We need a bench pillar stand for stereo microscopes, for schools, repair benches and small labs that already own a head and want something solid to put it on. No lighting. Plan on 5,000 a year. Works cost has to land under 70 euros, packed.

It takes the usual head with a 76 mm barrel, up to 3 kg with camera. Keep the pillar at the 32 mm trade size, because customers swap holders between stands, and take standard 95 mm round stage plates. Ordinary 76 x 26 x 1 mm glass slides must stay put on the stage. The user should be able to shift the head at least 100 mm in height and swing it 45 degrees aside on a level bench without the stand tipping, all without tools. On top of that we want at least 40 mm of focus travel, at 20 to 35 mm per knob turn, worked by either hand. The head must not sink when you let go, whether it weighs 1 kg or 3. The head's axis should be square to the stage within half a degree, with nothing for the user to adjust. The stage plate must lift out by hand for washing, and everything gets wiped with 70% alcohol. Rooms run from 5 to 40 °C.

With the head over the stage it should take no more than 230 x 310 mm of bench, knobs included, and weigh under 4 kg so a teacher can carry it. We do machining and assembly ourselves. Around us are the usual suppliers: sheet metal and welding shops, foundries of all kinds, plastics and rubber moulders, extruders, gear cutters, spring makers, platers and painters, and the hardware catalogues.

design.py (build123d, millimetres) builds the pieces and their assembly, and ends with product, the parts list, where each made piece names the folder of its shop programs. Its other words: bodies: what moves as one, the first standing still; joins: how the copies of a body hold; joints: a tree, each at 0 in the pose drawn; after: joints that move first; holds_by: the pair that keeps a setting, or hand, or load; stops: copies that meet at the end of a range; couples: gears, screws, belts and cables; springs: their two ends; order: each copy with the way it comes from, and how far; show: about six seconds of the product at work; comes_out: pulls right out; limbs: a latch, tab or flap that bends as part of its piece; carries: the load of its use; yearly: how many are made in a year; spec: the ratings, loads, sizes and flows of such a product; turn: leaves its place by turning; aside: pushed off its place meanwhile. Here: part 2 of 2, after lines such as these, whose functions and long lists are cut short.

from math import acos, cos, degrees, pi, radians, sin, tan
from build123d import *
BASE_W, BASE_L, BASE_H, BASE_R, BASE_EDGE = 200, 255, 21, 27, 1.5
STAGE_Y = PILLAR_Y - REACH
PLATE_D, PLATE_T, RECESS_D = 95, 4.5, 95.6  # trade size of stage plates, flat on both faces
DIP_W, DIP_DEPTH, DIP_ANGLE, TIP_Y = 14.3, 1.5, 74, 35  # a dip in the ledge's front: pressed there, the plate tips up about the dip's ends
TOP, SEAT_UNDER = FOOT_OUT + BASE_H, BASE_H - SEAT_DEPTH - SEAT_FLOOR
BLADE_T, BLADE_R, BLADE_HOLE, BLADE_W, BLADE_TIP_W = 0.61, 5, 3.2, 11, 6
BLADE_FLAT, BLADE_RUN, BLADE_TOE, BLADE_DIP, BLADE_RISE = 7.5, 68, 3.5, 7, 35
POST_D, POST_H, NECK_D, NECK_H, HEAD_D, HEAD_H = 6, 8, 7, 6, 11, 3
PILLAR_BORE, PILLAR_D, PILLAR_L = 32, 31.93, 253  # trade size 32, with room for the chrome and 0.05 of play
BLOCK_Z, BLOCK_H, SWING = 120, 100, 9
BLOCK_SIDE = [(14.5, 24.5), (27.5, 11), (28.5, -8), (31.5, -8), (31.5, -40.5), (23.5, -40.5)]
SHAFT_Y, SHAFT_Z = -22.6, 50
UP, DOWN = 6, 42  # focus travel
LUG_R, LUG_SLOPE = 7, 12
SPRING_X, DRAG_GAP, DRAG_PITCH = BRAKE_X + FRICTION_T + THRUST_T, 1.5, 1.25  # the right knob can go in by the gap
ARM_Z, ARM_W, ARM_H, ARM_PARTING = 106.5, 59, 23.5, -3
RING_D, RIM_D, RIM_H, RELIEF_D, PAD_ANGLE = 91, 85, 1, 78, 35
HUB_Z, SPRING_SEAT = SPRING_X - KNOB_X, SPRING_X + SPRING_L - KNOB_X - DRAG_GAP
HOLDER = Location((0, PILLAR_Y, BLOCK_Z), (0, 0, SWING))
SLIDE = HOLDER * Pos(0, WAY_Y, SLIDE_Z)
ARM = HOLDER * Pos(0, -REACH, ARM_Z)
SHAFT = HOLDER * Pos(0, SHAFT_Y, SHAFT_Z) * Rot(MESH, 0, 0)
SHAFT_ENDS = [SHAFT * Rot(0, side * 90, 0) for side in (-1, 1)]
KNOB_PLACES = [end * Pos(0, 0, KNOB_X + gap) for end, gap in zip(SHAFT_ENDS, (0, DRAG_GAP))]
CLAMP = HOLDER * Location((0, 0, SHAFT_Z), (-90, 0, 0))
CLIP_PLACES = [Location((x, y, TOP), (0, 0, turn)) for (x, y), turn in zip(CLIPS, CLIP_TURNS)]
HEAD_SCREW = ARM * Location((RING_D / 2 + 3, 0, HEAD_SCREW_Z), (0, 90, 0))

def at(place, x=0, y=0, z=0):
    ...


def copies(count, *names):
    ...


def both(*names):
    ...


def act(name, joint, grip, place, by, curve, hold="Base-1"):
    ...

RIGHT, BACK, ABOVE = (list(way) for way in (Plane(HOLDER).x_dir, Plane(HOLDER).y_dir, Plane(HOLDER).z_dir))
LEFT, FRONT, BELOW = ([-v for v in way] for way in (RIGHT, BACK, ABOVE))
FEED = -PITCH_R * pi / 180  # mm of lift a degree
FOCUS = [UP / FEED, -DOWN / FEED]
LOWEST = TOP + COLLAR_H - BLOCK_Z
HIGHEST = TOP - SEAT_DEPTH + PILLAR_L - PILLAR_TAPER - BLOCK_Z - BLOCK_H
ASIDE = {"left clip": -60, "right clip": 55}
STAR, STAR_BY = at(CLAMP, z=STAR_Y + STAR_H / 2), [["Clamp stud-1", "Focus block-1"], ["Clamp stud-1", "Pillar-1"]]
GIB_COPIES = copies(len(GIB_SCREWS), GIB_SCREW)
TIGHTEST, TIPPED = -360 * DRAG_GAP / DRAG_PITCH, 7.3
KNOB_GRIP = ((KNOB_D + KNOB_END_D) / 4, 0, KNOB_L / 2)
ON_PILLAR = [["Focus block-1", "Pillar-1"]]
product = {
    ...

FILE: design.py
    "joints": [
        # The holder swings all round; a warning on the block tells the user to stay within 45 degrees of the stage
        {"name": "height", "type": "turn-slide", "on": "frame", "moves": "holder", "at": at(HOLDER), "axis": ABOVE, "range": {"slide": [LOWEST, HIGHEST], "turn": [-180, 180]},
         "after": {"clamp": 180}, "holds_by": ["Clamp stud-1", "Pillar-1"], "comes_out": True},
        {"name": "clamp", "type": "screw", "on": "holder", "moves": "clamp knob", "at": at(CLAMP), "axis": BACK, "pitch": 1.25, "range": [0, 10 * 360], "comes_out": True},
        {"name": "focus", "type": "hinge", "on": "holder", "moves": "knobs", "at": at(SHAFT), "axis": RIGHT, "range": FOCUS, "holds_by": ["Friction washer-2", "Focus block-1"]},
        {"name": "drag", "type": "screw", "on": "knobs", "moves": "drag knob", "at": at(SHAFT), "axis": RIGHT, "pitch": DRAG_PITCH, "range": [TIGHTEST, 14 * 360],
         "holds_by": ["Knob nut-2", "Pinion shaft-1"], "comes_out": True},
        {"name": "lift", "type": "slide", "on": "holder", "moves": "arm", "at": at(SLIDE), "axis": ABOVE, "range": [-DOWN, UP]},
        {"name": "head lock", "type": "screw", "on": "arm", "moves": "head screw", "at": at(HEAD_SCREW), "axis": LEFT, "pitch": 0.7, "range": [-11 * 360, 4 * 360], "comes_out": True},
        *[{"name": name, "type": "hinge", "on": "frame", "moves": name, "at": at(place), "axis": ABOVE} for name, place in zip(ASIDE, CLIP_PLACES)],
        {"name": "plate", "type": "turn-slide", "on": "frame", "moves": "plate", "at": [0, STAGE_Y - TIP_Y, TOP - PLATE_T], "axis": ABOVE, "about": [1, 0, 0],
         "range": {"slide": [0, 20], "turn": [0, TIPPED]}, "after": ASIDE, "comes_out": True, "holds_by": "hand"},
    ],
    "stops": [{"joint": "lift", "at": end, "between": ["Slide-1", "Stop screw-1"]} for end in (-DOWN, UP)]
    + [{"joint": "height.slide", "at": LOWEST, "between": ["Focus block-1", "Collar-1"]}, {"joint": "drag", "at": TIGHTEST, "between": ["Knob nut-2", "Pinion shaft-1"]},
       {"joint": "plate.turn", "at": TIPPED, "between": ["Stage plate-1", "Base-1"]}],
    "springs": [{"copy": "Drag spring-1", "from": ["knobs", at(SHAFT_ENDS[1], z=SPRING_X)], "to": ["drag knob", at(KNOB_PLACES[1], z=SPRING_SEAT)]}],
    "limbs": [{"name": f"blade {i}", "of": f"Clip blade-{i}", "box": [[BLADE_FLAT, -BLADE_W, -2 * POST_H], [BLADE_FLAT + BLADE_RUN + BLADE_TOE, BLADE_W, POST_H]],
               "at": at(place, BLADE_FLAT, 0, POST_H), "axis": list(-Plane(place).y_dir), "range": [0, 5]} for i, place in enumerate(CLIP_PLACES, 1)],
    "couples": [{"follows": "lift", "drive": "focus", "ratio": FEED, "between": ["Rack-1", "Pinion shaft-1"]}],
    "order": [
        {"put": ["Base-1"]},
        {"put": copies(4, "Foot", "Foot washer"), "from": BELOW, "travel": 15},
        {"put": copies(4, "Foot screw"), "from": BELOW, "travel": 25},
        {"put": ["Pillar-1"], "from": ABOVE, "travel": 15},
        *[{"put": [copy], "from": BELOW, "travel": 40} for copy in ("Pillar washer-1", "Lock washer-1", "Pillar bolt-1")],
        {"put": ["Collar-1"], "from": ABOVE, "travel": PILLAR_L},
        {"put": ["Collar screw-1"], "from": [0, 1, 0], "travel": 12},
        {"group": "slide", "steps": [{"put": ["Slide-1"]}, {"put": ["Rack-1"], "from": BACK, "travel": 10}, {"put": both("Rack screw"), "from": BACK, "travel": 15}]},
        # The three knobs are moulded round their nuts and stud, not pushed on
        *[{"group": f"knob {i}", "steps": [{"put": [f"Knob nut-{i}"]}, {"put": [f"Focus knob-{i}"], "from": way, "travel": 30}]} for i, way in ((1, LEFT), (2, RIGHT))],
        {"group": "clamp knob", "steps": [{"put": ["Clamp stud-1"]}, {"put": ["Clamp knob-1"], "from": BACK, "travel": 25}]},
        # The left knob is tightened to 4 N m, with a spanner on the shaft's flats
        {"group": "shaft", "steps": [{"put": ["Pinion shaft-1"]}, *[{"put": [copy], "from": LEFT, "travel": 45} for copy in ("Friction washer-1", "Thrust washer-1", "@knob 1", "Knob cap-1")]]},
        # Dovetail and teeth are greased, the friction washers stay dry; the slide is drawn up while the shaft goes in, and then run into mesh
        {"group": "holder", "steps": [
            {"put": ["Focus block-1"]},
            *[{"put": [f"Bush-{i}"], "from": way, "travel": 15} for i, way in ((1, LEFT), (2, RIGHT))],
            {"put": ["@slide"], "from": ABOVE, "travel": BLOCK_H},
            {"put": ["Gib-1"], "from": BELOW, "travel": BLOCK_H},
            {"put": GIB_COPIES, "from": RIGHT, "travel": 15},
            {"put": ["@shaft"], "from": LEFT, "travel": 105, "aside": {copy: [0, 0, 30] for copy in ("Slide-1", "Rack-1", *both("Rack screw"))}},
            {"put": ["Stop screw-1"], "from": FRONT, "travel": 60},
            *[{"put": [copy], "from": RIGHT, "travel": 45} for copy in ("Friction washer-2", "Thrust washer-2", "Drag spring-1", "@knob 2", "Knob cap-2")],
            {"put": ["Ring arm-1"], "from": list(Vector(FRONT) + Vector(0, 0, tan(radians(LUG_SLOPE)))), "travel": 45},
            {"put": ["Arm bolt-1"], "from": LEFT, "travel": 75},
            {"put": ["Heel screw-1"], "from": FRONT, "travel": 30},  # tightened to 0.6 N m before the arm's nut
            *[{"put": [copy], "from": RIGHT, "travel": 20} for copy in ("Arm washer-1", "Arm nut-1", "Head screw-1")],
            {"put": ["@clamp knob"], "from": BACK, "travel": 25}]},
        {"put": ["@holder"], "from": ABOVE, "travel": 170},
        {"put": ["Pillar cap-1"], "from": ABOVE, "travel": 15},
        {"put": ["Stage plate-1"], "from": ABOVE, "travel": 15},
        *[{"group": f"clip {i}", "steps": [{"put": [f"Clip post-{i}"]}, *[{"put": [f"{name}-{i}"], "from": ABOVE, "travel": 15} for name in ("Clip blade", "Clip screw")]]} for i in (1, 2)],
        *[{"put": [f"@clip {i}"], "from": ABOVE, "travel": 20} for i in (1, 2)],
        *[{"put": [f"E-clip-{i}"], "from": list(-Plane(place).x_dir), "travel": 8} for i, place in enumerate(CLIP_PLACES, 1)],
    ],
    "show": [
        {"move": {"clamp": 180}, "seconds": 0.5},
        {"move": {"height.turn": -SWING, "height.slide": -25}, "seconds": 1.2},
        {"move": {"clamp": 0}, "seconds": 0.5},
        {"move": {"left clip": -20, "right clip": 15}, "seconds": 0.5},
        {"move": {"blade 1": 4, "blade 2": 4}, "seconds": 0.3},
        {"move": {"blade 1": 0, "blade 2": 0}, "seconds": 0.3},
        {"move": {"focus": FOCUS[1]}, "seconds": 1.6},
        {"move": {"focus": 0}, "seconds": 1.4},
    ],
    "carries": [{"on": ["Ring arm-1"], "newtons": 30}],
    "spec": {
        "size": [BASE_W, 280, 275], "grams": 3300,
        "wetted": ["Stage plate-1"], "meets": ["water", "ethanol"], "range_c": [5, 40],  # spills and wiping
        "work": [{"drive": "focus", "by": "hand", "out": "lift", "travel": UP + DOWN, "newtons": 30}],
        "loads": [{"on": "Ring arm-1", "newtons": 30, "way": BELOW, "at": at(ARM)}, {"joint": "clamp", "newton_metres": 2}],
        "acts": [
            {"act": "seat head in ring", "mate": "stereo head, 76 mm body", "from": 0, "to": ARM_H, "at": at(ARM), "hold": "Base-1",
             "by": ["the head's weight", "sliding on the three pads"], "curve": [[0, -12], [ARM_H, -11]], "source": "worked"},
            act("lock head", "head lock", "Head screw-1", at(HEAD_SCREW, z=2), [["Head screw-1", "Ring arm-1"], "its tip on the head"], [[0, 3], [255, 3], [285, 150]]),
            act("loosen pillar clamp", "clamp", "Clamp knob-1", STAR, STAR_BY, [[0, 1000], [30, 20], [180, 10]], "Focus block-1"),
            act("set height", "height.slide", "Focus block-1", at(HOLDER, BLOCK_SIDE[3][0], SHAFT_Y, BLOCK_H / 10), ON_PILLAR, [[0, 14], [2, 12], [40, 12]]),
            act("swing holder", "height.turn", "Ring arm-1", at(ARM, 0, -RING_D / 2, -ARM_H / 2), ON_PILLAR, [[0, 0.5], [-2, 0.3], [-SWING, 0.3]]),
            act("tighten pillar clamp", "clamp", "Clamp knob-1", STAR, STAR_BY, [[180, 10], [30, 20], [0, 1200]], "Focus block-1"),
            act("lift stage clip", "blade 1", "Clip blade-1", at(CLIP_PLACES[0], BLADE_RUN / 2, 0, 0.65 * POST_H), ["Clip blade-1"], [[0, 2.8], [5, 8.4]]),
            act("swing stage clip", "left clip", "Clip screw-1", at(CLIP_PLACES[0], z=POST_H + NECK_H + HEAD_H / 2), [["Clip blade-1", "Stage plate-1"], ["Clip post-1", "Base-1"]],
                [[0, 25], [-3, 20], [-20, 20]]),
            act("set focus drag", "drag", "Focus knob-2", at(KNOB_PLACES[1], *KNOB_GRIP), ["Drag spring-1", ["Knob nut-2", "Pinion shaft-1"], "the nut's nylon ring"],
                [[0, 1100], [-5, 1000], [-180, 1040]], "Focus knob-1"),
            act("focus", "focus", "Focus knob-1", at(KNOB_PLACES[0], *KNOB_GRIP), [*[[washer, "Focus block-1"] for washer in both("Friction washer")], ["Slide-1", "Gib-1"], "grease"],
                [[0, 215], [5, 190], [FOCUS[1] - 2, 190], [FOCUS[1], 600]]),
            act("tip stage plate", "plate.turn", "Stage plate-1", [0, STAGE_Y - PLATE_D / 2 + 4, TOP], [["Stage plate-1", "Base-1"]], [[0, 1.4], [TIPPED, 1.3]]),
        ],
    },
}
